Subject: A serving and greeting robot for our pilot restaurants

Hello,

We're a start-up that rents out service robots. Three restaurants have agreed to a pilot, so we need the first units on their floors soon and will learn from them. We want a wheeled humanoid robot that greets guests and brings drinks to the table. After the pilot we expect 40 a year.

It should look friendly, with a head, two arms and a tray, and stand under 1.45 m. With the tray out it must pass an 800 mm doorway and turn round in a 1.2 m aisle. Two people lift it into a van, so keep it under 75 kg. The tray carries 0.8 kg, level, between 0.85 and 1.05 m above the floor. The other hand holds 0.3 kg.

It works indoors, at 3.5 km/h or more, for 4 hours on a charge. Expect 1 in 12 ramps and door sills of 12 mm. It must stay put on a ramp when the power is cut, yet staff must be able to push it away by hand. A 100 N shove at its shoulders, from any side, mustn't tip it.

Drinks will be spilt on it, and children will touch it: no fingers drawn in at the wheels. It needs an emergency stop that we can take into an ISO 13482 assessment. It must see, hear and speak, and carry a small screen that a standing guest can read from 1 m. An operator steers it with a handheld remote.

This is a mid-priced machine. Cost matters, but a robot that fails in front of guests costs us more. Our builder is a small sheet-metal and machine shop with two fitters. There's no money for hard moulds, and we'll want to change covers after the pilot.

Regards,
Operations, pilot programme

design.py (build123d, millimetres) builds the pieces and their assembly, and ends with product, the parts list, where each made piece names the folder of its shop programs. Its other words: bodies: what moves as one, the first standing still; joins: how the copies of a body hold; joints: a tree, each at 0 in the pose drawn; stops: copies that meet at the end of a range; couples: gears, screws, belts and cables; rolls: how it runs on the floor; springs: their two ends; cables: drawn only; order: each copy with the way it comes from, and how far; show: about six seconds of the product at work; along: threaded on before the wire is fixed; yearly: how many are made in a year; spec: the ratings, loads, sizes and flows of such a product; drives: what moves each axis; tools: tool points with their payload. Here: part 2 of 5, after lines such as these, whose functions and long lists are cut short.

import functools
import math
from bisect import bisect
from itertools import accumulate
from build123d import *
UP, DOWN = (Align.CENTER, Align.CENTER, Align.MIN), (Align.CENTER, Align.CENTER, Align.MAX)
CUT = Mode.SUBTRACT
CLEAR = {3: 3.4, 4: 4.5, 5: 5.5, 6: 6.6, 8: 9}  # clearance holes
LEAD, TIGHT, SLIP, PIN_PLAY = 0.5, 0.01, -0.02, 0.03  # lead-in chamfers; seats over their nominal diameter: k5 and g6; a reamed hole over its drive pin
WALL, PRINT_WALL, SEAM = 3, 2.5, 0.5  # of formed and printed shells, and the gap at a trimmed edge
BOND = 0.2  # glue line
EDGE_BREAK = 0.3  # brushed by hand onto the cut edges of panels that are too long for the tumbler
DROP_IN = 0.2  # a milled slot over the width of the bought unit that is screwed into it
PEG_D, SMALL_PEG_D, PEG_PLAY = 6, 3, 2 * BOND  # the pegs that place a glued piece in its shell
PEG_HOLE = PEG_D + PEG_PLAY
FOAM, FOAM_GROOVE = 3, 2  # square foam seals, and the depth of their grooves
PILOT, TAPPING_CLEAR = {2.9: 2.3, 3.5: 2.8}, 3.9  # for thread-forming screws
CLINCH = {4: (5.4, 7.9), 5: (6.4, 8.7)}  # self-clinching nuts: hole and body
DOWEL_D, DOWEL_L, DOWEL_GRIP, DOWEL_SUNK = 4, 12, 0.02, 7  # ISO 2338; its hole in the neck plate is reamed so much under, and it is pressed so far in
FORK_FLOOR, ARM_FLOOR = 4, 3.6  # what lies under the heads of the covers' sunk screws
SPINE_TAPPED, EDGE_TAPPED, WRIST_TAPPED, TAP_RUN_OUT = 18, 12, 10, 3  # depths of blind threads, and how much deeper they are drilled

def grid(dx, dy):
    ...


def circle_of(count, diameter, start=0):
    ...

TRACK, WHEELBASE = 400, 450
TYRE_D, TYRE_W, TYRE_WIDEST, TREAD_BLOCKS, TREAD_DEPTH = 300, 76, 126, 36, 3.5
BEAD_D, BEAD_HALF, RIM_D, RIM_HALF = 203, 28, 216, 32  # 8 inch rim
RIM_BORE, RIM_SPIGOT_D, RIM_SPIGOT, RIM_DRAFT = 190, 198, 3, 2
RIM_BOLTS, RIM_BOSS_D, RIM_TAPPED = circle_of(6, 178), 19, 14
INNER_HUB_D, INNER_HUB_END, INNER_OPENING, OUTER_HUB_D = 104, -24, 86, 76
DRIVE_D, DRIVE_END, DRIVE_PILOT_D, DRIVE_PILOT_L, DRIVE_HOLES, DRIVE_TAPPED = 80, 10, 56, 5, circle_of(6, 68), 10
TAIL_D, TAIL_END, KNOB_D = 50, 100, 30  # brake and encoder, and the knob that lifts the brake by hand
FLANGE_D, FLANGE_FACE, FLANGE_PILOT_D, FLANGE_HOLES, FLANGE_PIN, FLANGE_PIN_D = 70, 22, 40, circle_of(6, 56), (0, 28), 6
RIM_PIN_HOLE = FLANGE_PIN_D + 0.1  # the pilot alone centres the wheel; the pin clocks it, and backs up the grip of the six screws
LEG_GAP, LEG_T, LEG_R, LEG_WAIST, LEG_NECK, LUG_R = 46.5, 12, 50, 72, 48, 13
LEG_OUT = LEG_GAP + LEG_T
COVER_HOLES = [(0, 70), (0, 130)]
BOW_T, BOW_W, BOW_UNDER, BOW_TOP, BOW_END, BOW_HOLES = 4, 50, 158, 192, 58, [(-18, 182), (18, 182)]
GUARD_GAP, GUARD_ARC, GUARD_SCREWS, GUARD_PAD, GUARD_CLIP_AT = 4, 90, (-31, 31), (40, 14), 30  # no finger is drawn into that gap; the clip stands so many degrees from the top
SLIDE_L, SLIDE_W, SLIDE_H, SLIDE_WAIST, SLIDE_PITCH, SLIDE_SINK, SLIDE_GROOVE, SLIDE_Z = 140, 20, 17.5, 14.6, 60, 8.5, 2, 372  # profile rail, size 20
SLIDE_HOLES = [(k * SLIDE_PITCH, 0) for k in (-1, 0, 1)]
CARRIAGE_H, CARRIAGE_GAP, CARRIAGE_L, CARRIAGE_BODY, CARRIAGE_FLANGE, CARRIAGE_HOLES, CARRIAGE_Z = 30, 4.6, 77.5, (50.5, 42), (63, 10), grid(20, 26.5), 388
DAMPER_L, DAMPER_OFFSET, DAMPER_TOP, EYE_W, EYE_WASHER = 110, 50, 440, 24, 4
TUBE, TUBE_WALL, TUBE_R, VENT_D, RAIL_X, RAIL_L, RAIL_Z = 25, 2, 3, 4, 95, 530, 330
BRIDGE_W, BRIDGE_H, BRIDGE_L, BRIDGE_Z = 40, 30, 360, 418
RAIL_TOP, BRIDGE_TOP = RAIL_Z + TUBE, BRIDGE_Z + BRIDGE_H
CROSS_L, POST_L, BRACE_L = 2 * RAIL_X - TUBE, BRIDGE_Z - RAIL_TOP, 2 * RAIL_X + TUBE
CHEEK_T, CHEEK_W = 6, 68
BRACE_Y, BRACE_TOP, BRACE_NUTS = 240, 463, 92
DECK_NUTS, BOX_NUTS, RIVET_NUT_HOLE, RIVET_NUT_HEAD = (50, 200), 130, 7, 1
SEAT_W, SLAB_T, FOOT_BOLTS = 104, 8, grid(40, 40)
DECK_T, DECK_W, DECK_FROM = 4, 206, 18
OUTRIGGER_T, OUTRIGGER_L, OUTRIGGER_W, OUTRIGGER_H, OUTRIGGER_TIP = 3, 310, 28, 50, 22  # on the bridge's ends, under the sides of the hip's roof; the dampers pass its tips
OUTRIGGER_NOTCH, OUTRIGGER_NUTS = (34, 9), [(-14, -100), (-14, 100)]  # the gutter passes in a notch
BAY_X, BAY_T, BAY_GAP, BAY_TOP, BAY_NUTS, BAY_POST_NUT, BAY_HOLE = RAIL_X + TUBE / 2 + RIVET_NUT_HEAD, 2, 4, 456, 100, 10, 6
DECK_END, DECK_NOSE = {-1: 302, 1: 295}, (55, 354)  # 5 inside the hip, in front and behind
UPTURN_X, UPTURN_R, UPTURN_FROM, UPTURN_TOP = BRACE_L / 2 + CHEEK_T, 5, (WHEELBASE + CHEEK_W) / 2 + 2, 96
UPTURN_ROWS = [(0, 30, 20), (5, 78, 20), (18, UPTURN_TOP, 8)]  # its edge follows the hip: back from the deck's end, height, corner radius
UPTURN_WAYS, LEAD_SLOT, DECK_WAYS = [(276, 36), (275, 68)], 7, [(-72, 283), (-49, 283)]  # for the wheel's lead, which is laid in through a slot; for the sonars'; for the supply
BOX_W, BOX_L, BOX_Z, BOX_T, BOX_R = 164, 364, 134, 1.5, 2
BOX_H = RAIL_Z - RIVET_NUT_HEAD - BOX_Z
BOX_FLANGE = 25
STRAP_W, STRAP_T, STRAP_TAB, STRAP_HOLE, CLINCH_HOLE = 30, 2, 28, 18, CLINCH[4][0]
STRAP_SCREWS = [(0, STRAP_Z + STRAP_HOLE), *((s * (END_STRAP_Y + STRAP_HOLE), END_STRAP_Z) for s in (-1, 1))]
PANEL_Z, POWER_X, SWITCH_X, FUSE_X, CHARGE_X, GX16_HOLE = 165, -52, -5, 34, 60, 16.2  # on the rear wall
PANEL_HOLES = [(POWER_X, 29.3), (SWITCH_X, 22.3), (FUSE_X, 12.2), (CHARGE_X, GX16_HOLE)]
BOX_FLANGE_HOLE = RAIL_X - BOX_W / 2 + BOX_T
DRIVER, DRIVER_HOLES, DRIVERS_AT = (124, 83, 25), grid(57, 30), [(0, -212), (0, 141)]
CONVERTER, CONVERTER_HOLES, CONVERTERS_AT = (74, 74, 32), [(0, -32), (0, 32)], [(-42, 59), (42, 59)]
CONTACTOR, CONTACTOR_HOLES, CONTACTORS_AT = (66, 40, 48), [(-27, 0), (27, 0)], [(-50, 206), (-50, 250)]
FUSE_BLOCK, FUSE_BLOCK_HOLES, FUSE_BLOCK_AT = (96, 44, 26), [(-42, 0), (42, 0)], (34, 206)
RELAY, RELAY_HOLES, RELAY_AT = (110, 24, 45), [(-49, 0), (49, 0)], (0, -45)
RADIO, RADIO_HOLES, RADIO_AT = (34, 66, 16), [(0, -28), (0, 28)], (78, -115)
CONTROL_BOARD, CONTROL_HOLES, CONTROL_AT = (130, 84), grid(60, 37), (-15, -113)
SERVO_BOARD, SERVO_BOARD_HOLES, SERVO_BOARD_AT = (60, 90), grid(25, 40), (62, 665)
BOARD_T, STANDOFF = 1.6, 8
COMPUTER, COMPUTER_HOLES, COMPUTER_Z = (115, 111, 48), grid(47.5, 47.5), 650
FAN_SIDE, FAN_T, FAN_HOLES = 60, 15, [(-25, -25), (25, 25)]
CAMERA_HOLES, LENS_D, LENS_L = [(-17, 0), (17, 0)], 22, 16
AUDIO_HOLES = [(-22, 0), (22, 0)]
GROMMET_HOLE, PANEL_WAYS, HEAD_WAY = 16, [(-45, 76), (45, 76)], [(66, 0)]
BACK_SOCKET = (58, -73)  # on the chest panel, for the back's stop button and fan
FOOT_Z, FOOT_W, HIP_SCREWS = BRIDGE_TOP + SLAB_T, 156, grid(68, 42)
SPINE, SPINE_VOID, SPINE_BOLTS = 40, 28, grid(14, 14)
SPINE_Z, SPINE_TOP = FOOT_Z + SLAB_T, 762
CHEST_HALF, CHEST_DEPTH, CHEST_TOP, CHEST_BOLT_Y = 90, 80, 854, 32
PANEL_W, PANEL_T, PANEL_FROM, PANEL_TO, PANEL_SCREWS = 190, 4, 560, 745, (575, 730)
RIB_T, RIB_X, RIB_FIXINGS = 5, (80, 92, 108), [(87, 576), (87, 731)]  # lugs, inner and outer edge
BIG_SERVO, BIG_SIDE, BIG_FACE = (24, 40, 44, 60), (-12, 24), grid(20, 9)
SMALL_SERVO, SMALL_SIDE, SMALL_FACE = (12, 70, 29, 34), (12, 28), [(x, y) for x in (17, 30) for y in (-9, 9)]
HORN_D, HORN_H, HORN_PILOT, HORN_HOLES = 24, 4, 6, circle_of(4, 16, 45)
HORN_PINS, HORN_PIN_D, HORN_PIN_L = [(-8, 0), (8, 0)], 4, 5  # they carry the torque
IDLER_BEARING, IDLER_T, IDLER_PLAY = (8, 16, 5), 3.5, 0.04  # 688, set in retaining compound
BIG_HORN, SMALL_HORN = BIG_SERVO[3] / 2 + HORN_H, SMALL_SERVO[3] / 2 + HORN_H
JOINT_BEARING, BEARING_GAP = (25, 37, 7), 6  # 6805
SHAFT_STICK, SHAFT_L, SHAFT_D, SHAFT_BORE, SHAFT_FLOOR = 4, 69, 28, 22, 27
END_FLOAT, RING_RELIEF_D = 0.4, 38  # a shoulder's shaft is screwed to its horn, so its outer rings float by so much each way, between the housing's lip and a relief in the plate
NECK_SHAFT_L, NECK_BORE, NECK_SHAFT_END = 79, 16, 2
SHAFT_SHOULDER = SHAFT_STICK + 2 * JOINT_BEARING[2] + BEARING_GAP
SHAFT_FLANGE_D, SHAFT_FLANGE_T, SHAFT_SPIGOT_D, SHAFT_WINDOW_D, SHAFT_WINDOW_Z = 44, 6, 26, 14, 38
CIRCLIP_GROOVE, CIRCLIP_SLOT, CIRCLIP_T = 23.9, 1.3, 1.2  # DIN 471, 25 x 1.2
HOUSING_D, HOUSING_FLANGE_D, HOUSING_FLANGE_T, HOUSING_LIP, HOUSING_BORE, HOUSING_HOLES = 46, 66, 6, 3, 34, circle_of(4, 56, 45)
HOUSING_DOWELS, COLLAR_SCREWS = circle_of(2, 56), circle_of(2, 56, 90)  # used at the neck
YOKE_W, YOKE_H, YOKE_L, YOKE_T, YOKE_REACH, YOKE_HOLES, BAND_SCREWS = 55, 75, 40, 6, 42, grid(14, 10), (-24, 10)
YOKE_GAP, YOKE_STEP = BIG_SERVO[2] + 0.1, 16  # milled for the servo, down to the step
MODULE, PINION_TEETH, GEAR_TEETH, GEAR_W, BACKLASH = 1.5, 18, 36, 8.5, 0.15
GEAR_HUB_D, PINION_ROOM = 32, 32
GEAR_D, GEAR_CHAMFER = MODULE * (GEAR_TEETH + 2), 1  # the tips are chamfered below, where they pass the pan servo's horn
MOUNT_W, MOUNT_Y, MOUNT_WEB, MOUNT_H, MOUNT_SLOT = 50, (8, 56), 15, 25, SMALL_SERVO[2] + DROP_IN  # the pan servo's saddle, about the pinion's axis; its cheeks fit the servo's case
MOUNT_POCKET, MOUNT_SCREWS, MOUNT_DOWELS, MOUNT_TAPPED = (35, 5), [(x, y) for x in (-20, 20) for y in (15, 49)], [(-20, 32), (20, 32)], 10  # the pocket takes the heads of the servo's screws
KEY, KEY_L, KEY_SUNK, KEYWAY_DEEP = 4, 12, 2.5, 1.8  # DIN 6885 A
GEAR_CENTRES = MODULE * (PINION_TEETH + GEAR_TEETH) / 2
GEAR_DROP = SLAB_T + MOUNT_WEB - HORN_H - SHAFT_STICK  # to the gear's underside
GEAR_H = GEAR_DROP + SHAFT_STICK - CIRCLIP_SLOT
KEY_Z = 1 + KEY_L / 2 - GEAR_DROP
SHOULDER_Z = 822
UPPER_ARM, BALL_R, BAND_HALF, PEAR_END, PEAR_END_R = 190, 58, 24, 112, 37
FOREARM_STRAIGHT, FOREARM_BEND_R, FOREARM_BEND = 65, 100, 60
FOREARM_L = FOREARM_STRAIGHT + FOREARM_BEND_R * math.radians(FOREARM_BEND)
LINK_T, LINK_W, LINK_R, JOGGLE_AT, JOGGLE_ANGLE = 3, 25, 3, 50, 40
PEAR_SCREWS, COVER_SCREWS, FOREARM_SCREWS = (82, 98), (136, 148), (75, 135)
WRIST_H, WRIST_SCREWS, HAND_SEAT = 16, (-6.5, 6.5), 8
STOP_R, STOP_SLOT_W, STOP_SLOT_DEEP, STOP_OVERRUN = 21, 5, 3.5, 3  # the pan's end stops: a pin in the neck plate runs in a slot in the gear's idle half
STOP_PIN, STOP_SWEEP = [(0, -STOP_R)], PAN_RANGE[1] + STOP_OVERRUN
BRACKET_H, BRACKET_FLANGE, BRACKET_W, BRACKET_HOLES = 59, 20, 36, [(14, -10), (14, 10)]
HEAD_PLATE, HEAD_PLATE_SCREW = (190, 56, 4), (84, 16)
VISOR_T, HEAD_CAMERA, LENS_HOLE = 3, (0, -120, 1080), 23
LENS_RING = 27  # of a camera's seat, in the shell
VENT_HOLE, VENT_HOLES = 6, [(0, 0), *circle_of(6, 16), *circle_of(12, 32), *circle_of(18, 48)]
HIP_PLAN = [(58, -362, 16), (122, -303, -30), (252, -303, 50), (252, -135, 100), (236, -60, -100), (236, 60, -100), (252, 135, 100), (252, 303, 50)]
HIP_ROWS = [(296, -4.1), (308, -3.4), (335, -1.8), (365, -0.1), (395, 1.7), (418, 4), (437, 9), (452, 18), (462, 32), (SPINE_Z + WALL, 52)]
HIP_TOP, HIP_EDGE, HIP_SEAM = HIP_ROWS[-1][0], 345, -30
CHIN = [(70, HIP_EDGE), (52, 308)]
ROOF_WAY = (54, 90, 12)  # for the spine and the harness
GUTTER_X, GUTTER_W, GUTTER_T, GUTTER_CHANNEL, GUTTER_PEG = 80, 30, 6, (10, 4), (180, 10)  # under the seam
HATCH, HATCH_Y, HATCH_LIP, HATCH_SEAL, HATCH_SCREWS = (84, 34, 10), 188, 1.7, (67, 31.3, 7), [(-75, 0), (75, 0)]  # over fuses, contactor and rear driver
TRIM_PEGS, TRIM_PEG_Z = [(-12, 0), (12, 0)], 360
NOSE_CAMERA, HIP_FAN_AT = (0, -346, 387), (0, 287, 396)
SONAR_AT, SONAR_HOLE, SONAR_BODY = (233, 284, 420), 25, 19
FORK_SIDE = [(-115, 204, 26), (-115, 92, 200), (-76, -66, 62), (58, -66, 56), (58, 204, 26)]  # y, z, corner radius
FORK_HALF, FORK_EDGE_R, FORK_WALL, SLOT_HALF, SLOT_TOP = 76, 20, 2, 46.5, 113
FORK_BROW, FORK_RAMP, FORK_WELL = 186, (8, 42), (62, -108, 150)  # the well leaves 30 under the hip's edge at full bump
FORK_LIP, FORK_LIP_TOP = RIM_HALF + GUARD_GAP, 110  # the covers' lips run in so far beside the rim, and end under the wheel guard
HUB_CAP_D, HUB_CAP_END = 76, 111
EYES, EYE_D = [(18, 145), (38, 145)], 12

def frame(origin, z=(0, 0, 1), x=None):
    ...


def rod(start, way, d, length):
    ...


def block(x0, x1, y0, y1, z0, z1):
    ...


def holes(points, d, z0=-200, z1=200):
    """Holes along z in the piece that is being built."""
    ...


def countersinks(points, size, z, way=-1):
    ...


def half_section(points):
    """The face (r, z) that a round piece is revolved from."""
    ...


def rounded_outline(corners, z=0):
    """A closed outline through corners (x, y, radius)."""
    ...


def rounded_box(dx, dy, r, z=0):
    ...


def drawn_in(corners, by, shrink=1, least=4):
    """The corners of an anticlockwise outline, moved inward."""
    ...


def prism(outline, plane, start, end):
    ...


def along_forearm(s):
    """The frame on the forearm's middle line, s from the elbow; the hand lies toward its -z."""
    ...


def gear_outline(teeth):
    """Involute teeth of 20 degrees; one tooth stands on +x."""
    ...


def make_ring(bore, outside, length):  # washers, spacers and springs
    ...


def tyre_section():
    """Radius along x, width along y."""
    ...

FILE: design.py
def make_power_plug():  # about its socket's panel face
    with BuildPart() as body:
        revolve(half_section([(0, 4), (11.3, 4), (11.3, 15), (14, 15), (14, 5), (18, 5), (18, 24), (14.5, 26), (14.5, 50), (11, 52), (11, 64), (8, 68), (0, 68)]), Axis.Z)
    return body.part


def make_charge_fuse():  # for a 12.2 panel hole
    with BuildPart() as holder:
        revolve(half_section([(0, -26), (4, -26), (5.5, -12), (6, -12), (6, 0), (7.5, 0), (7.5, 2), (6, 2), (6, 10), (0, 10)]), Axis.Z)
    return holder.part


def make_gx16_socket(poles):  # with sunk contacts, for a 16.2 panel hole
    with BuildPart() as socket:
        revolve(half_section([(0, -14), (6.5, -14), (6.5, -10), (8, -10), (8, 0), (9.5, 0), (9.5, 2.5), (8, 2.5), (8, 8), (0, 8)]), Axis.Z)
        holes(circle_of(poles, 7.6), 2.2, 0, 8)
    return socket.part


def make_back_plug():  # GX16, about its socket's panel face
    with BuildPart() as body:
        revolve(half_section([(0, 8), (8, 8), (8, 3), (9.25, 3), (9.25, 12), (7.5, 12), (7.5, 24), (5.5, 28), (5.5, 36), (0, 36)]), Axis.Z)
    return body.part


def make_charge_cap():  # about its socket's panel face
    with BuildPart() as cap:
        revolve(half_section([(0, 8), (7.85, 8), (7.85, 3), (9.5, 3), (9.5, 9), (8.5, 10), (0, 10)]), Axis.Z)
    return cap.part


# ======== Wheels ========

def rim_pocket(side):
    """The drafted room in a rim half, lobed round the bolt bosses."""
    with BuildPart(mode=Mode.PRIVATE) as pocket:
        with BuildSketch(Plane.XY.offset(side * BEAD_HALF)) as floor:
            Circle(RIM_BORE / 2)
            with Locations(*RIM_BOLTS):
                Circle(RIM_BOSS_D / 2, mode=CUT)
            fillet([v for v in floor.vertices() if abs(v.Y) > 1 and math.hypot(v.X, v.Y) > RIM_BORE / 2 - 1], 8)
        extrude(amount=-side * 1.5 * BEAD_HALF, taper=-RIM_DRAFT)
        fillet(pocket.edges().group_by(Axis.Z)[-1 if side > 0 else 0], 3)
    return pocket.part


def rim_cup(side, face):
    """What both rim halves share, in the piece that is being built: disc, flange and barrel. side is -1 inboard, 1 outboard."""
    revolve(half_section([(0, side * RIM_HALF), (RIM_D / 2 - 1, side * RIM_HALF), (RIM_D / 2, side * (RIM_HALF - 1)), (RIM_D / 2, side * BEAD_HALF), (BEAD_D / 2, side * BEAD_HALF), (BEAD_D / 2, face), (0, face)]), Axis.Z)
    add(rim_pocket(side), mode=CUT)


def inner_rim_blank(face):
    with BuildPart() as blank:
        rim_cup(-1, face)
        revolve(half_section([(0, -BEAD_HALF), (INNER_HUB_D / 2 + 3, -BEAD_HALF), (INNER_HUB_D / 2 + 0.3, 3 - BEAD_HALF), (INNER_HUB_D / 2, INNER_HUB_END), (0, INNER_HUB_END)]), Axis.Z)
    return blank.part


def outer_rim_blank(stock=0):  # stock: on the faces that look into the wheel
    r, hub = OUTER_HUB_D / 2, FLANGE_FACE - stock
    with BuildPart() as blank:
        rim_cup(1, -stock)
        revolve(half_section([(0, hub), (r, hub), (r + 0.3, BEAD_HALF - 3), (r + 3, BEAD_HALF), (0, BEAD_HALF)]), Axis.Z)
    return blank.part


def make_inner_rim():
    with BuildPart() as rim:
        add(inner_rim_blank(RIM_SPIGOT))
        spigot = RIM_SPIGOT_D / 2 - 0.03
        revolve(half_section([(spigot, 0), (RIM_D, 0), (RIM_D, RIM_SPIGOT), (spigot - LEAD, RIM_SPIGOT), (spigot, RIM_SPIGOT - LEAD)]), Axis.Z, mode=CUT)
        holes([(0, 0)], INNER_OPENING)  # round the hub drive
        holes(RIM_BOLTS, 6, RIM_SPIGOT - RIM_TAPPED, RIM_SPIGOT)
        holes(RIM_BOLTS, 5, RIM_SPIGOT - RIM_TAPPED - TAP_RUN_OUT, RIM_SPIGOT)
    return rim.part


def make_outer_rim():
    bore = FLANGE_PILOT_D / 2
    with BuildPart() as rim:
        add(outer_rim_blank())
        revolve(half_section([(0, 0), (RIM_SPIGOT_D / 2 + LEAD, 0), (RIM_SPIGOT_D / 2, LEAD), (RIM_SPIGOT_D / 2, RIM_SPIGOT), (0, RIM_SPIGOT)]), Axis.Z, mode=CUT)
        revolve(half_section([(0, FLANGE_FACE), (bore + LEAD, FLANGE_FACE), (bore, FLANGE_FACE + LEAD), (bore, RIM_HALF), (0, RIM_HALF)]), Axis.Z, mode=CUT)
        holes(RIM_BOLTS + FLANGE_HOLES, CLEAR[6])
        holes([FLANGE_PIN], RIM_PIN_HOLE)
        countersinks(RIM_BOLTS, 6, RIM_HALF)
    return rim.part


# ======== Forks ========

LEG_TOP, LUG_Y = SLIDE_Z + SLIDE_L / 2 - TYRE_D / 2, DAMPER_TOP - DAMPER_L - TYRE_D / 2
LEG_LUGS = [(-DAMPER_OFFSET, LUG_Y), (DAMPER_OFFSET, LUG_Y)]  # the damper takes the one toward the robot's middle
LEG_SLIDE_HOLES = [(0, LEG_TOP - SLIDE_L / 2 + x) for x, _ in SLIDE_HOLES]
GROOVE_W, GROOVE_R = SLIDE_W + DROP_IN, 5
GROOVE_FROM = LEG_TOP - SLIDE_L - GROOVE_R - 1


def leg_outline():
    tip = DAMPER_OFFSET + LUG_R
    side = [(LEG_R, -LEG_R, LEG_R - 1), (LEG_R, 30, 100), (LEG_WAIST / 2, LUG_Y - 40, 20), (tip, LUG_Y - LUG_R, 10), (tip, LUG_Y + LUG_R, 10), (LEG_NECK / 2, LUG_Y + LUG_R, 10), (LEG_NECK / 2, LEG_TOP, 6)]
    return rounded_outline(side + [(-x, y, r) for x, y, r in side[::-1]])


def groove_outline():
    half, beyond = GROOVE_W / 2, LEG_TOP + 3 * GROOVE_R
    return rounded_outline([(-half, GROOVE_FROM, GROOVE_R), (half, GROOVE_FROM, GROOVE_R), (half, beyond, GROOVE_R), (-half, beyond, GROOVE_R)])


def make_inner_leg():  # about the axle; the hub drive lies on z = 0, the slide's rail in a groove of the other face
    with BuildPart() as leg:
        extrude(Face(leg_outline()), LEG_T, dir=(0, 0, 1))
        add(prism(groove_outline(), Plane.XY, LEG_T - SLIDE_GROOVE, LEG_T), mode=CUT)
        holes([(0, 0)], DRIVE_PILOT_D)
        holes(DRIVE_HOLES, CLEAR[5])
        holes(COVER_HOLES, 4)
        holes(LEG_SLIDE_HOLES + BOW_HOLES, 5)
        holes(LEG_LUGS, 8)
    return leg.part


BOW_LINE = [(-LEG_GAP, BOW_TOP), (-LEG_GAP, BOW_UNDER), (LEG_OUT - BOW_T, BOW_UNDER), (LEG_OUT - BOW_T, BOW_END)]


def make_fork_bow():  # reaches over the tyre and carries the fairing; x runs outboard from the wheel's middle
    with BuildPart() as bow:
        add(prism(folded(BOW_LINE, BOW_T, BOW_T), Plane.XZ, -BOW_W / 2, BOW_W / 2))
        add([rod((-LEG_GAP, y, z), (1, 0, 0), CLEAR[5], BOW_T) for y, z in BOW_HOLES], mode=CUT)
        add([rod((LEG_OUT, y, z), (-1, 0, 0), 4, BOW_T) for y, z in COVER_HOLES], mode=CUT)
        holes([(x, 0) for x in GUARD_SCREWS], TAPPING_CLEAR, BOW_UNDER, BOW_UNDER + BOW_T)
    return bow.part


def round_tyre(by, arc=GUARD_ARC):
    """The body so far outside the tyre, over an arc about its top."""
    section = Plane.XZ * Face(tyre_section().outer_wire().offset_2d(by))
    return Solid.revolve(section, arc, Axis.Z).rotate(Axis.Z, 90 - arc / 2)


GUARD_CLIP_R = TYRE_D / 2 + GUARD_GAP + FORK_WALL + 2.5


def make_wheel_guard():  # in the wheel's frame; it hangs under the bow and follows tread and shoulders, so that nothing is carried up to the bow or thrown into the hip
    length, width = GUARD_PAD
    with BuildPart() as guard:
        add(round_tyre(GUARD_GAP + FORK_WALL))
        add([block(-length / 2, length / 2, TYRE_WIDEST + 10, BOW_UNDER, z - width / 2, z + width / 2) for z in GUARD_SCREWS])
        for clip in (Rot(0, 0, s * GUARD_CLIP_AT) * frame((0, GUARD_CLIP_R, 0), (1, 0, 0), (0, 1, 0)) for s in (-1, 1)):  # for the twin sonar's lead
            add(clip * block(-3.5, 3.4, -3.4, 3.4, -4, 4).cut(rod((0, 0, -4), (0, 0, 1), 3.4, 8), block(0, 4, -1.2, 1.2, -4, 4)))
        add(round_tyre(GUARD_GAP), mode=CUT)
        holes([(0, 0)], 2 * TYRE_WIDEST)
        add([rod((0, BOW_UNDER, z), (0, -1, 0), PILOT[3.5], 20) for z in GUARD_SCREWS], mode=CUT)
    return guard.part


# ======== Chassis ========

def box_tube(width, height, length):  # along x
    with BuildPart() as tube:
        with BuildSketch(Plane.YZ):
            RectangleRounded(width, height, TUBE_R)
            RectangleRounded(width - 2 * TUBE_WALL, height - 2 * TUBE_WALL, TUBE_R - TUBE_WALL, mode=CUT)
        extrude(amount=length / 2, both=True)
    return tube.part


def make_rail():
    with BuildPart() as rail:
        add(box_tube(TUBE, TUBE, RAIL_L))
        holes([(s * x, 0) for x in DECK_NUTS for s in (-1, 1)], RIVET_NUT_HOLE, 0, TUBE)
        holes([(-BOX_NUTS, 0), (BOX_NUTS, 0)], RIVET_NUT_HOLE, -TUBE, 0)
        add([rod((s * BAY_NUTS, 0, 0), (0, -1, 0), RIVET_NUT_HOLE, TUBE) for s in (-1, 1)], mode=CUT)
    return rail.part


def make_cross_tube():
    with BuildPart() as tube:
        add(box_tube(TUBE, TUBE, CROSS_L))
        holes([(0, 0)], VENT_D, -TUBE, 0)
    return tube.part


def make_post():
    with BuildPart() as post:
        add(box_tube(TUBE, TUBE, POST_L))
        holes([(0, 0)], VENT_D, -TUBE, 0)
        holes([(BAY_POST_NUT, 0)], RIVET_NUT_HOLE, 0, TUBE)
    return post.part


def make_bridge():
    return box_tube(BRIDGE_W, BRIDGE_H, BRIDGE_L)


OUTRIGGER_LINE = [(OUTRIGGER_T, -OUTRIGGER_H), (OUTRIGGER_T, 0), (OUTRIGGER_T - OUTRIGGER_W, 0)]


def outrigger_outline(top):
    """Its web from the side (y, z), with the tabs of its flange running on to top."""
    (width, depth), half = OUTRIGGER_NOTCH, OUTRIGGER_L / 2
    near, far = -HIP_SEAM - width / 2, -HIP_SEAM + width / 2
    side = [(far, -OUTRIGGER_H, 20), (half, -OUTRIGGER_TIP, 6), (half, top, 0), (far, top, 0), (far, -depth, 2), (near, -depth, 2), (near, top, 0)]
    return rounded_outline(side + [(-y, z, r) for y, z, r in side[::-1]])


def make_outrigger():  # the bridge's end meets it at x = 0, and the hip's roof lies on z = 0
    with BuildPart() as outrigger:
        add(prism(folded(OUTRIGGER_LINE, OUTRIGGER_T, OUTRIGGER_T), Plane.XZ, -OUTRIGGER_L, OUTRIGGER_L))
        add(prism(outrigger_outline(1), Plane.YZ, -OUTRIGGER_W, OUTRIGGER_W), mode=Mode.INTERSECT)
        holes(OUTRIGGER_NUTS, CLINCH[5][0])
    return outrigger.part


BAY_SCREWS = [(-BAY_NUTS, RAIL_Z + TUBE / 2), (BAY_NUTS, RAIL_Z + TUBE / 2), (0, (RAIL_TOP + BRIDGE_Z) / 2 + BAY_POST_NUT)]


def bay_wall_outline():
    end, lug, slot = (WHEELBASE - CHEEK_W) / 2 - BAY_GAP, WHEELBASE / 2 - DAMPER_OFFSET - LUG_R - BAY_GAP, BRIDGE_W / 2 + BAY_GAP
    side = [(end, RAIL_Z + TUBE_R, 4), (end, DAMPER_TOP - 42, 8), (lug, DAMPER_TOP - LUG_R - 2, 10), (lug, BAY_TOP, 4), (slot, BAY_TOP, 4), (slot, BRIDGE_Z - BAY_GAP, 4)]
    return rounded_outline(side + [(-x, y, r) for x, y, r in side[::-1]])


def make_bay_wall():  # between two cheeks; y is the height over the floor
    with BuildPart() as wall:
        extrude(Face(bay_wall_outline()), BAY_T, dir=(0, 0, 1))
        chamfer(wall.faces().filter_by(Plane.XY).edges(), EDGE_BREAK)
        holes(BAY_SCREWS, BAY_HOLE)
    return wall.part


def make_brace():  # between the tops of two cheeks; it carries the hip cover too
    with BuildPart() as brace:
        add(box_tube(TUBE, TUBE, BRACE_L))
        holes([(-BRACE_NUTS, 0), (BRACE_NUTS, 0)], RIVET_NUT_HOLE, 0, TUBE)
    return brace.part


CHEEK_HOLES = [(y, x) for x, y in CARRIAGE_HOLES]


def make_cheek():  # about its carriage's middle; x runs toward the robot's end
    half, foot, top, eye = CHEEK_W / 2, RAIL_Z + TUBE_R - CARRIAGE_Z, BRACE_TOP - CARRIAGE_Z, DAMPER_TOP - CARRIAGE_Z
    tip = -DAMPER_OFFSET - LUG_R
    with BuildPart() as cheek:
        extrude(Face(rounded_outline([(-half, foot, 4), (half, foot, 4), (half, top, 7), (tip, top, 12), (tip, eye - LUG_R, 10), (-half, eye - 40, 10)])), CHEEK_T, dir=(0, 0, 1))
        holes(CHEEK_HOLES, CLEAR[6])
        holes([(-DAMPER_OFFSET, eye)], 8.4)
    return cheek.part


def make_spine_seat():
    with BuildPart() as seat:
        with BuildSketch():
            RectangleRounded(SEAT_W, SEAT_W, 10)
        extrude(amount=SLAB_T)
        holes(FOOT_BOLTS, 8)
    return seat.part


def shifted(points, *centres):
    return [(cx + x, cy + y) for cx, cy in centres for x, y in points]


FRONT_DECK_M4 = shifted(DRIVER_HOLES, DRIVERS_AT[0]) + shifted(RELAY_HOLES, RELAY_AT) + shifted(RADIO_HOLES, RADIO_AT)
REAR_DECK_M4 = shifted(DRIVER_HOLES, DRIVERS_AT[1]) + shifted(CONVERTER_HOLES, *CONVERTERS_AT) + shifted(CONTACTOR_HOLES, *CONTACTORS_AT) + shifted(FUSE_BLOCK_HOLES, FUSE_BLOCK_AT)
FRONT_DECK_M3 = shifted(CONTROL_HOLES, CONTROL_AT)


UPTURN_LINE = [(-UPTURN_X, UPTURN_TOP), (-UPTURN_X, 0), (UPTURN_X, 0), (UPTURN_X, UPTURN_TOP)]


def deck_outline(sy):
    """The flat floor of the front (-1) or rear (1) deck."""
    half, end = DECK_W / 2, DECK_END[sy]
    side = [(half, DECK_FROM, 8), *([(half, end + 8, 8), (*DECK_NOSE, 8)] if sy < 0 else [(half, end, 0)])]
    return rounded_outline([(x, sy * y, r) for x, y, r in side + [(-x, y, r) for x, y, r in side[::-1]]])


def upturn_face(sy, foot):
    """A deck's upturned corner from the side (y, z), from foot up."""
    end, (y, z) = DECK_END[sy], UPTURN_WAYS[0]
    corners = [(UPTURN_FROM, foot, 0), (end, foot, 0), *((end - back, high, r) for back, high, r in UPTURN_ROWS), (UPTURN_FROM, UPTURN_TOP, 4)]
    with BuildSketch(mode=Mode.PRIVATE) as side:
        add(Face(rounded_outline([(sy * u, v, r) for u, v, r in corners][::sy])))
        with Locations(*((sy * u, v) for u, v in UPTURN_WAYS)):
            Circle(GROMMET_HOLE / 2, mode=CUT)
        with Locations((sy * (y + GROMMET_HOLE), z)):
            Rectangle(2 * GROMMET_HOLE, LEAD_SLOT, mode=CUT)
    return side.sketch.face()


def deck(sy, m4, m3=(), ways=()):
    with BuildPart() as plate:
        add(prism(folded(UPTURN_LINE, DECK_T, UPTURN_R), Plane.XZ, -400, 400))
        add(Solid.extrude(Plane.YZ.offset(-DECK_W) * upturn_face(sy, -1), (2 * DECK_W, 0, 0)), mode=Mode.INTERSECT)
        extrude(Face(deck_outline(sy)), DECK_T, dir=(0, 0, 1))
        holes([(s * RAIL_X, sy * y) for s in (-1, 1) for y in DECK_NUTS], CLEAR[5])
        for points, d in ((m4, 4), (m3, 3), (ways, GROMMET_HOLE)):
            if points:
                holes(points, d)
    return plate.part


def make_front_deck():
    return deck(-1, FRONT_DECK_M4, FRONT_DECK_M3)


def make_rear_deck():
    return deck(1, REAR_DECK_M4, ways=DECK_WAYS)


def folded(line, t, r):
    """The section of a sheet of which one face follows line, with its thickness to the left; it may bend either way."""
    inner = [(x, y) for x, y, _ in drawn_in([(*p, 0) for p in line], t)]
    for end, (a, b) in ((0, line[:2]), (-1, line[-2:])):
        way = (Vector(*b) - Vector(*a)).normalized()
        inner[end] = (line[end][0] - way.Y * t, line[end][1] + way.X * t)
    left = [0, *(1 if (Vector(*b) - Vector(*a)).cross(Vector(*c) - Vector(*b)).Z > 0 else -1 for a, b, c in zip(line, line[1:], line[2:])), 0]
    return rounded_outline([(*p, {0: 0, 1: r + t, -1: r}[k]) for p, k in zip(line, left)] + [(*p, {0: 0, 1: r, -1: r + t}[k]) for p, k in zip(inner, left)][::-1])


WRAP_LINE = [(-BOX_L / 2, BOX_H), (-BOX_L / 2, 0), (BOX_L / 2, 0), (BOX_L / 2, BOX_H)]
SIDE_LINE = [(BOX_FLANGE, BOX_H), (0, BOX_H), (0, BOX_T)]
STRAP_LINE = [(x * (BOX_W / 2 - BOX_T), z) for x, z in ((-1, STRAP_TAB), (-1, 0), (1, 0), (1, STRAP_TAB))]


def make_box_wrap():  # front, floor and rear of the belly box
    with BuildPart() as wrap:
        add(prism(folded(WRAP_LINE, BOX_T, BOX_R), Plane.YZ, -BOX_W / 2, BOX_W / 2))
        chamfer((wrap.faces().filter_by(Axis.X) + wrap.faces().group_by(Axis.Z)[-1]).edges(), EDGE_BREAK)
        add([rod((x, 0, PANEL_Z), (0, 1, 0), d, BOX_L) for x, d in PANEL_HOLES], mode=CUT)
    return wrap.part


def make_box_side():  # its inner face is x = 0
    half = BOX_L / 2 - BOX_T
    with BuildPart() as side:
        add(prism(folded(SIDE_LINE, BOX_T, BOX_R), Plane.XZ, -half, half))
        fillet(side.edges().filter_by(Axis.X).group_by(Axis.Z)[0], BOX_R)
        chamfer((side.faces().filter_by(Axis.Y) + side.faces().group_by(Axis.X)[-1]).edges().filter_by(lambda edge: edge.length > 2 * BOX_T), EDGE_BREAK)
        holes([(BOX_FLANGE_HOLE, s * BOX_NUTS) for s in (-1, 1)], 6, BOX_H - 5, BOX_H)
        add([rod((0, y, z), (1, 0, 0), CLEAR[4], BOX_T) for y, z in STRAP_SCREWS], mode=CUT)
    return side.part


def make_battery_strap():
    with BuildPart() as strap:
        add(prism(folded(STRAP_LINE, STRAP_T, BOX_R), Plane.XZ, -STRAP_W / 2, STRAP_W / 2))
        add(rod((-BOX_W, 0, STRAP_HOLE), (1, 0, 0), CLINCH_HOLE, 2 * BOX_W), mode=CUT)
    return strap.part


# ======== Spine and chest frame ========

def make_spine_foot():
    with BuildPart() as foot:
        with BuildSketch():
            RectangleRounded(FOOT_W, SEAT_W, 10)
        extrude(amount=SLAB_T)
        holes(FOOT_BOLTS, CLEAR[8])
        holes(HIP_SCREWS, 4)
        holes(SPINE_BOLTS, CLEAR[6])
        countersinks(SPINE_BOLTS, 6, 0, 1)
    return foot.part


def spine_void():
    return circle_of(8, SPINE_VOID / math.cos(math.pi / 8), 22.5)


def make_spine():
    length = SPINE_TOP - SPINE_Z
    with BuildPart() as spine:
        with BuildSketch():
            Rectangle(SPINE, SPINE)
            Polygon(*spine_void(), align=None, mode=CUT)
        extrude(amount=length)
        for d, depth in ((6, SPINE_TAPPED), (5, SPINE_TAPPED + TAP_RUN_OUT)):
            holes(SPINE_BOLTS, d, 0, depth)
            holes(SPINE_BOLTS, d, length - depth, length)
        add([rod((0, 0, z - SPINE_Z), (0, -1, 0), 4, SPINE) for z in PANEL_SCREWS], mode=CUT)
    return spine.part


def edge_threads():
    add([rod((s * CHEST_HALF, y, SLAB_T / 2), (-s, 0, 0), d, depth) for s in (-1, 1) for y in (-CHEST_BOLT_Y, CHEST_BOLT_Y) for d, depth in ((4, EDGE_TAPPED), (3.3, EDGE_TAPPED + TAP_RUN_OUT))], mode=CUT)


def make_chest_floor(stock=0):  # stock: on the ends of its blank
    with BuildPart() as floor:
        Box(2 * (CHEST_HALF + stock), CHEST_DEPTH, SLAB_T, align=UP)
        holes(SPINE_BOLTS, CLEAR[6])
        holes([(-50, 0), (0, 0), (50, 0)], 22)  # lightening
        edge_threads()
    return floor.part


PAN_SERVO_HOLES = [(-y, x) for x, y in SMALL_FACE]
PLATE_MOUNT_SCREWS, PLATE_MOUNT_DOWELS = (shifted(points, (0, GEAR_CENTRES)) for points in (MOUNT_SCREWS, MOUNT_DOWELS))


def make_neck_plate(stock=0):
    half = CHEST_DEPTH / 2
    side = [(CHEST_HALF + stock, -half, 0), (CHEST_HALF + stock, half, 0), (MOUNT_W / 2 + 2, half, 8), (MOUNT_W / 2 + 2, GEAR_CENTRES + MOUNT_Y[1], 6)]
    with BuildPart() as plate:
        extrude(Face(rounded_outline(side + [(-x, y, r) for x, y, r in side[::-1]])), SLAB_T, dir=(0, 0, 1))
        holes([(0, 0)], HOUSING_BORE)
        holes([(0, GEAR_CENTRES)], 24)  # room for the pinion's screws
        holes(HOUSING_HOLES, 4)
        holes(PLATE_MOUNT_SCREWS, CLEAR[4])
        holes(HOUSING_DOWELS + PLATE_MOUNT_DOWELS + STOP_PIN, DOWEL_D - DOWEL_GRIP)
        edge_threads()
    return plate.part


def mount_pocket():
    half = MOUNT_SLOT / 2
    return rounded_outline([(-half, -10, 5), (half, -10, 5), (half, MOUNT_POCKET[0], 5), (-half, MOUNT_POCKET[0], 5)])


def make_pan_mount():  # about the pinion's axis; it hangs under the neck plate at z = 0
    with BuildPart() as mount:
        add(block(-MOUNT_W / 2, MOUNT_W / 2, *MOUNT_Y, -MOUNT_H, 0))
        side = [(MOUNT_SLOT / 2, -MOUNT_WEB), (MOUNT_SLOT / 2, 1 - MOUNT_H), (MOUNT_SLOT / 2 + 1, -MOUNT_H)]  # with a lead-in
        add(prism(Wire.make_polygon(side + [(-x, z) for x, z in side[::-1]]), Plane.XZ, -100, 100), mode=CUT)
        add(prism(mount_pocket(), Plane.XY, -MOUNT_POCKET[1], 0), mode=CUT)
        holes([(0, 0)], PINION_ROOM)
        holes(PAN_SERVO_HOLES, CLEAR[3])
        holes(MOUNT_DOWELS, DOWEL_D + PIN_PLAY)
        holes(MOUNT_SCREWS, 4, -MOUNT_TAPPED, 0)
        holes(MOUNT_SCREWS, 3.3, -MOUNT_TAPPED - TAP_RUN_OUT, 0)
    return mount.part


SIDE_PLATE_BOLTS = [(y, z - SHOULDER_Z) for y in (-CHEST_BOLT_Y, CHEST_BOLT_Y) for z in (SPINE_TOP + SLAB_T / 2, CHEST_TOP - SLAB_T / 2)]

def make_shoulder_plate():  # about the pitch axis
    with BuildPart() as plate:
        with BuildSketch():
            with Locations((0, (SPINE_TOP + CHEST_TOP) / 2 - SHOULDER_Z)):
                RectangleRounded(CHEST_DEPTH, CHEST_TOP - SPINE_TOP, 3)
        extrude(amount=SLAB_T)
        holes([(0, 0)], HOUSING_BORE)
        holes(HOUSING_HOLES, 4)
        holes(SIDE_PLATE_BOLTS, CLEAR[4])
        holes(BIG_FACE, CLEAR[3])
        countersinks(BIG_FACE, 3, SLAB_T)
        holes([(0, 0)], RING_RELIEF_D, SLAB_T - 2 * END_FLOAT, SLAB_T)
    return plate.part


SERVO_BOARDS_AT = [(s * SERVO_BOARD_AT[0], SERVO_BOARD_AT[1] - COMPUTER_Z) for s in (1, -1)]
PANEL_STANDOFFS = shifted(SERVO_BOARD_HOLES, *SERVO_BOARDS_AT)
PANEL_FIXINGS = [(0, z - COMPUTER_Z) for z in PANEL_SCREWS]
PANEL_RIB_HOLES = [(s * x, z - COMPUTER_Z) for s in (1, -1) for x, z in RIB_FIXINGS]


def make_chest_panel():  # about the computer's middle
    with BuildPart() as panel:
        with BuildSketch():
            with Locations((0, (PANEL_FROM + PANEL_TO) / 2 - COMPUTER_Z)):
                RectangleRounded(PANEL_W, PANEL_TO - PANEL_FROM, 10)
        extrude(amount=PANEL_T)
        holes(PANEL_FIXINGS, CLEAR[4])
        holes(COMPUTER_HOLES, CLEAR[3])
        holes(PANEL_STANDOFFS, 3)
        holes(PANEL_RIB_HOLES, 4)
        holes(PANEL_WAYS, GROMMET_HOLE)
        holes([BACK_SOCKET], GX16_HOLE)
    return panel.part


def bare_board(size, fixings):
    with BuildPart() as board:
        Box(*size, BOARD_T, align=UP)
        holes(fixings, 3.2)
    return board.part


def make_control_board():
    return bare_board(CONTROL_BOARD, CONTROL_HOLES)


def make_servo_board():
    return bare_board(SERVO_BOARD, SERVO_BOARD_HOLES)


# ======== Joints of arms and neck ========

def make_joint_housing():
    seat, flange, end = JOINT_BEARING[1] / 2, SHAFT_STICK + HOUSING_FLANGE_T, SHAFT_SHOULDER + HOUSING_LIP
    with BuildPart() as housing:
        revolve(half_section([(seat + LEAD, SHAFT_STICK), (HOUSING_FLANGE_D / 2, SHAFT_STICK), (HOUSING_FLANGE_D / 2, flange), (HOUSING_D / 2, flange), (HOUSING_D / 2, end - 1), (HOUSING_D / 2 - 1, end),
                              (HOUSING_BORE / 2, end), (HOUSING_BORE / 2, SHAFT_SHOULDER), (seat, SHAFT_SHOULDER), (seat, SHAFT_STICK + LEAD)]), Axis.Z)
        holes(HOUSING_HOLES, CLEAR[4])
        holes(HOUSING_DOWELS, DOWEL_D + PIN_PLAY)
        holes(COLLAR_SCREWS, 3)
    return housing.part


def make_bearing_spacer():
    return make_ring(HOUSING_BORE - 0.5, JOINT_BEARING[1] - 0.15, BEARING_GAP)


def make_inner_spacer():
    return make_ring(JOINT_BEARING[0] + 0.2, SHAFT_D, BEARING_GAP)


def hollow_shaft(length, end, back=0):
    """What the shafts share, in the piece that is being built: circlip groove, bearing seat, flange and cable way. end is the section from the cable way's floor round to the groove; the bearings sit so far back from the housing's lip."""
    seat, flange, spigot = (JOINT_BEARING[0] + TIGHT) / 2, length - SHAFT_FLANGE_T, SHAFT_SPIGOT_D / 2 - 0.02
    groove, start, shoulder = SHAFT_STICK - CIRCLIP_SLOT - back, SHAFT_STICK - back, SHAFT_SHOULDER - back
    revolve(half_section([*end, (end[-1][0], groove), (CIRCLIP_GROOVE / 2, groove), (CIRCLIP_GROOVE / 2, start), (seat, start), (seat, shoulder), (SHAFT_D / 2, shoulder), (SHAFT_D / 2, flange),
                          (SHAFT_FLANGE_D / 2, flange), (SHAFT_FLANGE_D / 2, length), (spigot, length), (spigot, length + 2 - LEAD), (spigot - LEAD, length + 2), (SHAFT_BORE / 2, length + 2), (SHAFT_BORE / 2, SHAFT_FLOOR)]), Axis.Z)
    holes(YOKE_HOLES, 4, flange, length)


def make_joint_shaft():  # of a shoulder; four screws through its floor clamp it on the horn, and the arm's lead passes its window with the plug on
    seat, bore = (JOINT_BEARING[0] + TIGHT) / 2, HORN_PILOT / 2
    with BuildPart() as shaft:
        hollow_shaft(SHAFT_L, [(bore, SHAFT_FLOOR), (bore, 0), (seat - LEAD, 0), (seat, LEAD)], END_FLOAT)
        holes(HORN_PINS, HORN_PIN_D + PIN_PLAY, 0, SHAFT_FLOOR)
        holes(HORN_HOLES, CLEAR[3], 0, SHAFT_FLOOR)
        add(rod((0, 0, SHAFT_WINDOW_Z), (0, -1, 0), SHAFT_WINDOW_D, SHAFT_D), mode=CUT)
    return shaft.part


KEY_AT = frame((JOINT_BEARING[0] / 2 - KEY_SUNK, 0, KEY_Z), (1, 0, 0), (0, 0, 1))


def make_neck_shaft():  # open right through, for the head's two leads and their plugs
    seat, bore, groove = (JOINT_BEARING[0] + SLIP) / 2, NECK_BORE / 2, -GEAR_DROP - CIRCLIP_SLOT
    end = groove - NECK_SHAFT_END
    with BuildPart() as shaft:
        hollow_shaft(NECK_SHAFT_L, [(bore, SHAFT_FLOOR), (bore, end + 1), (bore + 1, end), (seat - LEAD, end), (seat, end + LEAD), (seat, groove), (CIRCLIP_GROOVE / 2, groove), (CIRCLIP_GROOVE / 2, -GEAR_DROP), (seat, -GEAR_DROP)])
        with BuildSketch(Plane(KEY_AT)):
            SlotOverall(KEY_L, KEY)
        extrude(amount=KEY, mode=CUT)
    return shaft.part


def make_yoke():  # a length of channel; its back lies on z = 0, its legs stand at +y and -y
    with BuildPart() as yoke:
        Box(YOKE_L, YOKE_W, YOKE_H, align=UP)
        with Locations((0, 0, YOKE_T)):
            Box(YOKE_L, YOKE_W - 2 * YOKE_T, YOKE_H, align=UP, mode=CUT)
        side = [(YOKE_GAP / 2, YOKE_STEP), (YOKE_GAP / 2, YOKE_H - 1), (YOKE_GAP / 2 + 1, YOKE_H)]  # with a lead-in
        add(prism(Wire.make_polygon(side + [(-y, z) for y, z in side[::-1]]), Plane.YZ, -YOKE_L, YOKE_L), mode=CUT)
        holes([(0, 0)], SHAFT_SPIGOT_D, 0, YOKE_T)
        holes(YOKE_HOLES, CLEAR[4], 0, YOKE_T)
        add([rod((0, -YOKE_W, YOKE_REACH + z), (0, 1, 0), d, 2 * YOKE_W) for d, heights in ((CLEAR[3], BIG_SIDE), (3, BAND_SCREWS)) for z in heights], mode=CUT)
    return yoke.part


def make_idler_hub():  # the horn's twin on a servo's back; z = 0 is the face that carries the link
    pin, pilot, end = (IDLER_BEARING[0] + TIGHT / 2) / 2, HORN_PILOT / 2 - 0.05, -HORN_H - IDLER_BEARING[2]
    with BuildPart() as hub:
        revolve(half_section([(0, end), (pin - LEAD, end), (pin, end + LEAD), (pin, -HORN_H), (5, -HORN_H), (5, -IDLER_T), (HORN_D / 2, -IDLER_T), (HORN_D / 2, 0), (pilot, 0), (pilot, 1.2), (pilot - 0.3, 1.5), (0, 1.5)]), Axis.Z)
        holes(HORN_HOLES, 3)
    return hub.part


LINK_HOLES = [(0, 0, HORN_PILOT + 0.2), *((x, y, CLEAR[3]) for x, y in HORN_HOLES)]
JOGGLE = BIG_HORN - SMALL_SERVO[2] / 2
ELBOW_SCREWS = [UPPER_ARM - x for x in SMALL_SIDE]
LINK_LINE = [(0, 0), (JOGGLE_AT, 0), (JOGGLE_AT + JOGGLE / math.tan(math.radians(JOGGLE_ANGLE)), -JOGGLE), (UPPER_ARM - 4, -JOGGLE)]
BRACKET_LINE = [(0, 0), (BRACKET_H, 0), (BRACKET_H, BRACKET_FLANGE)]


def horn_holes():
    add([rod((x, y, 0), (0, 0, 1), d, LINK_T) for x, y, d in LINK_HOLES], mode=CUT)
    holes(HORN_PINS, HORN_PIN_D + PIN_PLAY, 0, LINK_T)


def make_upper_link():  # about the roll axis; x runs to the elbow, z = 0 lies on the horn
    with BuildPart() as link:
        add(prism(folded(LINK_LINE, LINK_T, LINK_R), Plane.XZ, -LINK_W / 2, LINK_W / 2))
        Cylinder(LINK_W / 2, LINK_T, align=UP)
        horn_holes()
        holes([(x, 0) for x in PEAR_SCREWS + COVER_SCREWS], 3)
        holes([(x, 0) for x in ELBOW_SCREWS], CLEAR[3])
    return link.part


def on_forearm_link(s, across=0):
    p = (along_forearm(s) * Pos(0, across, 0)).position
    return p.Y, p.Z


def make_forearm_link():  # about the elbow
    half, bend, middle = LINK_W / 2, FOREARM_STRAIGHT, (FOREARM_STRAIGHT + FOREARM_L) / 2
    with BuildPart() as link:
        with BuildSketch():
            with BuildLine():
                ThreePointArc((-half, 0), (0, half), (half, 0))
                for side in (-half, half):
                    Line(on_forearm_link(0, side), on_forearm_link(bend, side))
                    ThreePointArc(*(on_forearm_link(s, side) for s in (bend, middle, FOREARM_L)))
                Line(on_forearm_link(FOREARM_L, -half), on_forearm_link(FOREARM_L, half))
            make_face()
        extrude(amount=LINK_T, dir=(0, 0, 1))
        horn_holes()
        holes([on_forearm_link(s) for s in FOREARM_SCREWS], 3)
        holes([tuple((along_forearm(FOREARM_L) * Pos(0, y, WRIST_H / 2)).position)[1:] for y in WRIST_SCREWS], CLEAR[4])
    return link.part


def make_wrist_block():  # the hand lies on z = 0
    with BuildPart() as wrist:
        Box(2 * SMALL_HORN, LINK_W, WRIST_H, align=UP)
        holes([(0, y) for y in WRIST_SCREWS], 4)
        add([rod((s * SMALL_HORN, y, WRIST_H / 2), (-s, 0, 0), d, depth) for s in (-1, 1) for y in WRIST_SCREWS for d, depth in ((4, WRIST_TAPPED), (3.3, WRIST_TAPPED + TAP_RUN_OUT))], mode=CUT)
    return wrist.part


def stop_slot():
    with BuildSketch() as slot:
        with BuildLine(mode=Mode.PRIVATE):
            way = CenterArc((0, 0), STOP_R, -90 - STOP_SWEEP, 2 * STOP_SWEEP)
        SlotArc(way, STOP_SLOT_W)
    return slot.face().outer_wire()


def make_neck_gear():  # keyed to its shaft, between two circlips
    bore, tip = JOINT_BEARING[0] / 2, GEAR_D / 2
    with BuildPart() as gear:
        extrude(gear_outline(GEAR_TEETH), GEAR_W, dir=(0, 0, 1))
        Cylinder(GEAR_HUB_D / 2, GEAR_H, align=UP)
        revolve(half_section([(0, 0), (bore, 0), (bore, GEAR_H - LEAD), (bore + LEAD, GEAR_H), (0, GEAR_H)]), Axis.Z, mode=CUT)
        revolve(half_section([(tip - GEAR_CHAMFER, 0), (tip + GEAR_CHAMFER, 0), (tip + GEAR_CHAMFER, 2 * GEAR_CHAMFER)]), Axis.Z, mode=CUT)
        add(block(0, bore + KEYWAY_DEEP, -KEY / 2, KEY / 2, 0, GEAR_H), mode=CUT)
        add(prism(stop_slot(), Plane.XY, GEAR_W - STOP_SLOT_DEEP, GEAR_W), mode=CUT)
    return gear.part


def make_neck_pinion():
    with BuildPart() as pinion:
        extrude(gear_outline(PINION_TEETH), GEAR_W, dir=(0, 0, 1))
        holes([(0, 0)], HORN_PILOT)
        holes(HORN_HOLES, CLEAR[3])
        holes(HORN_PINS, HORN_PIN_D + PIN_PLAY)
    return pinion.part


def make_head_bracket():  # about the tilt axis; x runs up, z = 0 lies on the horn
    with BuildPart() as bracket:
        add(prism(folded(BRACKET_LINE, LINK_T, LINK_R), Plane.XZ, -BRACKET_W / 2, BRACKET_W / 2))
        Cylinder(BRACKET_W / 2, LINK_T, align=UP)
        horn_holes()
        add([rod((BRACKET_H - LINK_T, y, z), (1, 0, 0), CLEAR[3], LINK_T) for z, y in BRACKET_HOLES], mode=CUT)
    return bracket.part


HEAD_PLATE_M3 = [(s * (BIG_HORN + x), y) for s in (-1, 1) for x, y in BRACKET_HOLES]
HEAD_PLATE_FIXINGS = grid(*HEAD_PLATE_SCREW)[::-1]


def make_head_plate():
    with BuildPart() as plate:
        with BuildSketch():
            RectangleRounded(*HEAD_PLATE[:2], 6)
        extrude(amount=HEAD_PLATE[2])
        holes(HEAD_PLATE_M3 + AUDIO_HOLES, 3)
        holes(HEAD_PLATE_FIXINGS, CLEAR[4])
        holes(HEAD_WAY, GROMMET_HOLE)
    return plate.part


# ======== Covers. Hip, torso and head are vacuum-formed ABS, the last two on printed ribs; the small ones are printed in PA12, sanded and painted; the windows are formed from tinted polycarbonate sheet ========

def screw_well(seat, way, size, floor):
    """Cutters for a screw that is sunk into a boss: seat is where the boss lands, way points outward."""
    head = Vector(seat) + Vector(way) * floor
    return [rod(Vector(seat) - Vector(way), way, CLEAR[size], floor + 2), rod(head, way, {3: 6.5, 4: 8.5}[size], 160)]


def facing(at, sy):
    """The frame of a unit that looks out through the front (-1) or the back (1)."""
    return frame(at, (0, sy, 0), (-sy, 0, 0))


def bores(place, points, d, z0=-12, z1=30):
    return [place * rod((x, y, z0), (0, 0, 1), d, z1 - z0) for x, y in points]


def seat(place, outline, body, window, fixings, screw, spigots=()):
    """A pad that is glued into a shell: flat for the unit at place, and shaped to the shell behind. Its spigots stand in holes of the shell, flush with the skin. body gives the shell's body so far inside that."""
    with BuildPart() as pad:
        add(place * prism(outline, Plane.XY, 0, 60) & body(WALL + BOND))
        for spigot in spigots:
            add(spigot & body(0))
        add([place * prism(window, Plane.XY, -1, 61), *bores(place, fixings, PILOT[screw], -1, 60)], mode=CUT)
    return pad.part


LENS_KEY, FAN_PEGS = [(0, -LENS_RING / 2)], [(-x, y) for x, y in FAN_HOLES]


def lens_holes(at, play=0):
    """The ring of a camera's seat and its key; with play, their hole."""
    place = facing(at, -1)
    return [place * rod((0, 0, 1), (0, 0, 1), LENS_RING - PEG_PLAY + play, 40).fuse(rod((*LENS_KEY[0], 1), (0, 0, 1), SMALL_PEG_D + play, 40))]


def camera_seat(at, body):
    return seat(facing(at, -1), rounded_box(23, 16, 4), body, Wire.make_circle(LENS_HOLE / 2), CAMERA_HOLES, 2.9, lens_holes(at))


def fan_seat(at, body):
    place = facing(at, 1)
    return seat(place, rounded_box(32, 32, 4), body, Wire.make_circle(FAN_SIDE / 2 - 2), FAN_HOLES, 3.5, bores(place, FAN_PEGS, PEG_D, 1))


def vents(at):
    return bores(facing(at, 1), VENT_HOLES, VENT_HOLE) + bores(facing(at, 1), FAN_PEGS, PEG_HOLE)


def fork_body(wall):
    """The smooth body of a fork cover, or with wall the room in it."""
    with BuildPart() as body:
        add(prism(rounded_outline(drawn_in(FORK_SIDE, wall)), Plane.YZ, wall - FORK_HALF, FORK_HALF - wall))
        sides = body.faces().sort_by(Axis.X)
        fillet(sides[0].edges() + sides[-1].edges(), FORK_EDGE_R - wall)
        with BuildPart() as cap:  # over the motor's tail
            add(rod((wall - HUB_CAP_END, 0, 0), (1, 0, 0), HUB_CAP_D - 2 * wall, HUB_CAP_END - FORK_HALF + 10))
            fillet(cap.faces().sort_by(Axis.X)[0].edges(), 12 - wall)
    return body.part


@functools.cache
def fork_cover(side):
    """The outer (1) or inner (-1) part of the front left cover."""
    well_x, well_y, well_z = FORK_WELL
    with BuildPart() as cover:
        add(fork_body(0))
        add(fork_body(FORK_WALL).cut(*(rod((side * LEG_OUT, y, z), (side, 0, 0), 15, 40) for y, z in COVER_HOLES)), mode=CUT)
        add(block(-SLOT_HALF, -side * 200, -200, 200, -100 if side > 0 else FORK_LIP_TOP, 300), mode=CUT)
        if side > 0:
            add(prism(rounded_outline([(-SLOT_HALF - 5, -100, 0), (FORK_LIP, -100, 0), (FORK_LIP, SLOT_TOP, 6), (-SLOT_HALF - 5, SLOT_TOP, 0)]), Plane.XZ, -200, 200), mode=CUT)
        else:
            add(block(-FORK_LIP, 200, -200, 200, -100, 300), mode=CUT)
        add(block(-SLOT_HALF, SLOT_HALF, 0, 200, FORK_LIP_TOP, 300), mode=CUT)  # the tyre passes out at the back
        add(Rot(0, 90, 0) * round_tyre(GUARD_GAP, 360), mode=CUT)  # the lips follow its sides
        add(prism(Wire.make_polygon([(well_y, 300), (well_y, FORK_BROW - 4), (well_y + 8, well_z), (200, well_z), (200, 300)]), Plane.YZ, -200, well_x), mode=CUT)  # the hip's corner dips in here
        add(prism(Wire.make_polygon([(-200, FORK_BROW), (FORK_RAMP[0], FORK_BROW), (FORK_RAMP[1], 205), (-200, 205)]), Plane.XZ, -200, 200), mode=CUT)
        add([cutter for y, z in COVER_HOLES for cutter in screw_well((side * LEG_OUT, y, z), (side, 0, 0), 4, FORK_FLOOR)], mode=CUT)
        if side > 0:
            add([rod((x, -100, z), (0, -1, 0), EYE_D + PEG_PLAY, 30) for x, z in EYES], mode=CUT)
        else:
            add(rod((-TAIL_END, 0, 0), (-1, 0, 0), KNOB_D + 1, 20), mode=CUT)
    return cover.part


def other_hand(shape):
    with BuildPart() as twin:
        add(mirror(shape, Plane.YZ, mode=Mode.PRIVATE))
    return twin.part


def make_fork_fairing_a():
    return fork_cover(1)


def make_fork_fairing_b():
    return other_hand(fork_cover(1))


def make_hub_cover_a():
    return fork_cover(-1)


def make_hub_cover_b():
    return other_hand(fork_cover(-1))


@functools.cache
def hip_body(wall):
    """The smooth body of the hip, or with wall the body so far inside it. It runs on below the edge."""
    plan = HIP_PLAN + [(-x, y, r) for x, y, r in HIP_PLAN[::-1]]
    wires = []
    for k, (z, inset) in enumerate(HIP_ROWS):
        (z0, a), (z1, b) = HIP_ROWS[max(k - 1, 0)], HIP_ROWS[min(k + 1, len(HIP_ROWS) - 1)]
        lean = math.pi / 2 if z == HIP_TOP else math.atan2(b - a, z1 - z0)
        wires.append(rounded_outline(drawn_in(drawn_in(plan, inset, 0.6, 12), wall * math.cos(lean)), z - wall * math.sin(lean)))
    return Solid.make_loft(wires)


def sonar_place(sx, sy):
    return frame((sx * SONAR_AT[0], sy * SONAR_AT[1], SONAR_AT[2]), (sx, sy, 0))


def trim_place(sx, sy):
    return frame((sx * SONAR_AT[0], sy * SONAR_AT[1], TRIM_PEG_Z), (sx, sy, 0), (-sy, sx, 0))


def roof_holes(sy):
    """The holes (x, y, d) in the roof of one half: for its screws, and for the gutters' pegs."""
    return ([(x, y, CLEAR[4]) for x, y in HIP_SCREWS if y * sy > 0]
            + [hole for s in (-1, 1) for hole in ((s * BRACE_NUTS, sy * BRACE_Y, CLEAR[5]), (s * (BRIDGE_L / 2 + OUTRIGGER_NUTS[1][0]), sy * OUTRIGGER_NUTS[1][1], CLEAR[5]), (s * GUTTER_PEG[0], HIP_SEAM + sy * GUTTER_PEG[1], PEG_HOLE))])


def hip_half(sy, cutters):
    """The front (-1) or rear (1) half of the hip cover."""
    edge = [(300, 500), (300, HIP_EDGE), *(CHIN if sy < 0 else [])]
    with BuildPart() as half:
        add(hip_body(0) & prism(Wire.make_polygon(edge + [(-x, z) for x, z in edge[::-1]]), Plane.XZ, -HIP_SEAM - sy * SEAM / 2, -sy * 400))
        add(hip_body(WALL), mode=CUT)
        add(prism(rounded_box(*ROOF_WAY), Plane.XY, HIP_TOP - 10, HIP_TOP + 10), mode=CUT)
        add([rod((x, y, SPINE_Z - 1), (0, 0, 1), d, WALL + 2) for x, y, d in roof_holes(sy)], mode=CUT)
        add([hole for s in (-1, 1) for hole in bores(sonar_place(s, sy), [(0, 0)], SONAR_HOLE) + bores(trim_place(s, sy), TRIM_PEGS, PEG_HOLE)] + cutters, mode=CUT)
    return half.part


def make_hip_front():
    return hip_half(-1, lens_holes(NOSE_CAMERA, PEG_PLAY))


def make_hip_rear():
    return hip_half(1, [*vents(HIP_FAN_AT), prism(rounded_box(*HATCH).translate((0, HATCH_Y)), Plane.XY, SPINE_Z - 1, HIP_TOP + 1)])


def make_nose_camera_seat():
    return camera_seat(NOSE_CAMERA, hip_body)


def make_gutter():  # glued into the front half of the hip, and lapping under the rear one; it drains the seam between the wheels
    (width, depth), under = GUTTER_CHANNEL, WALL + BOND
    with BuildPart() as gutter:
        add(hip_body(under) & block(GUTTER_X, 300, HIP_SEAM - GUTTER_W / 2, HIP_SEAM + GUTTER_W / 2, HIP_EDGE, HIP_TOP))
        add(hip_body(under + GUTTER_T), mode=CUT)
        add(block(GUTTER_X + PRINT_WALL, 300, HIP_SEAM - width / 2, HIP_SEAM + width / 2, HIP_EDGE - 1, HIP_TOP).cut(hip_body(under + depth)), mode=CUT)
        add([rod((GUTTER_PEG[0], HIP_SEAM + s * GUTTER_PEG[1], HIP_TOP), (0, 0, -1), PEG_D, under + 1) for s in (-1, 1)])
    return gutter.part


ROOF_SEAL = tuple(size + 2 * FOAM for size in ROOF_WAY)
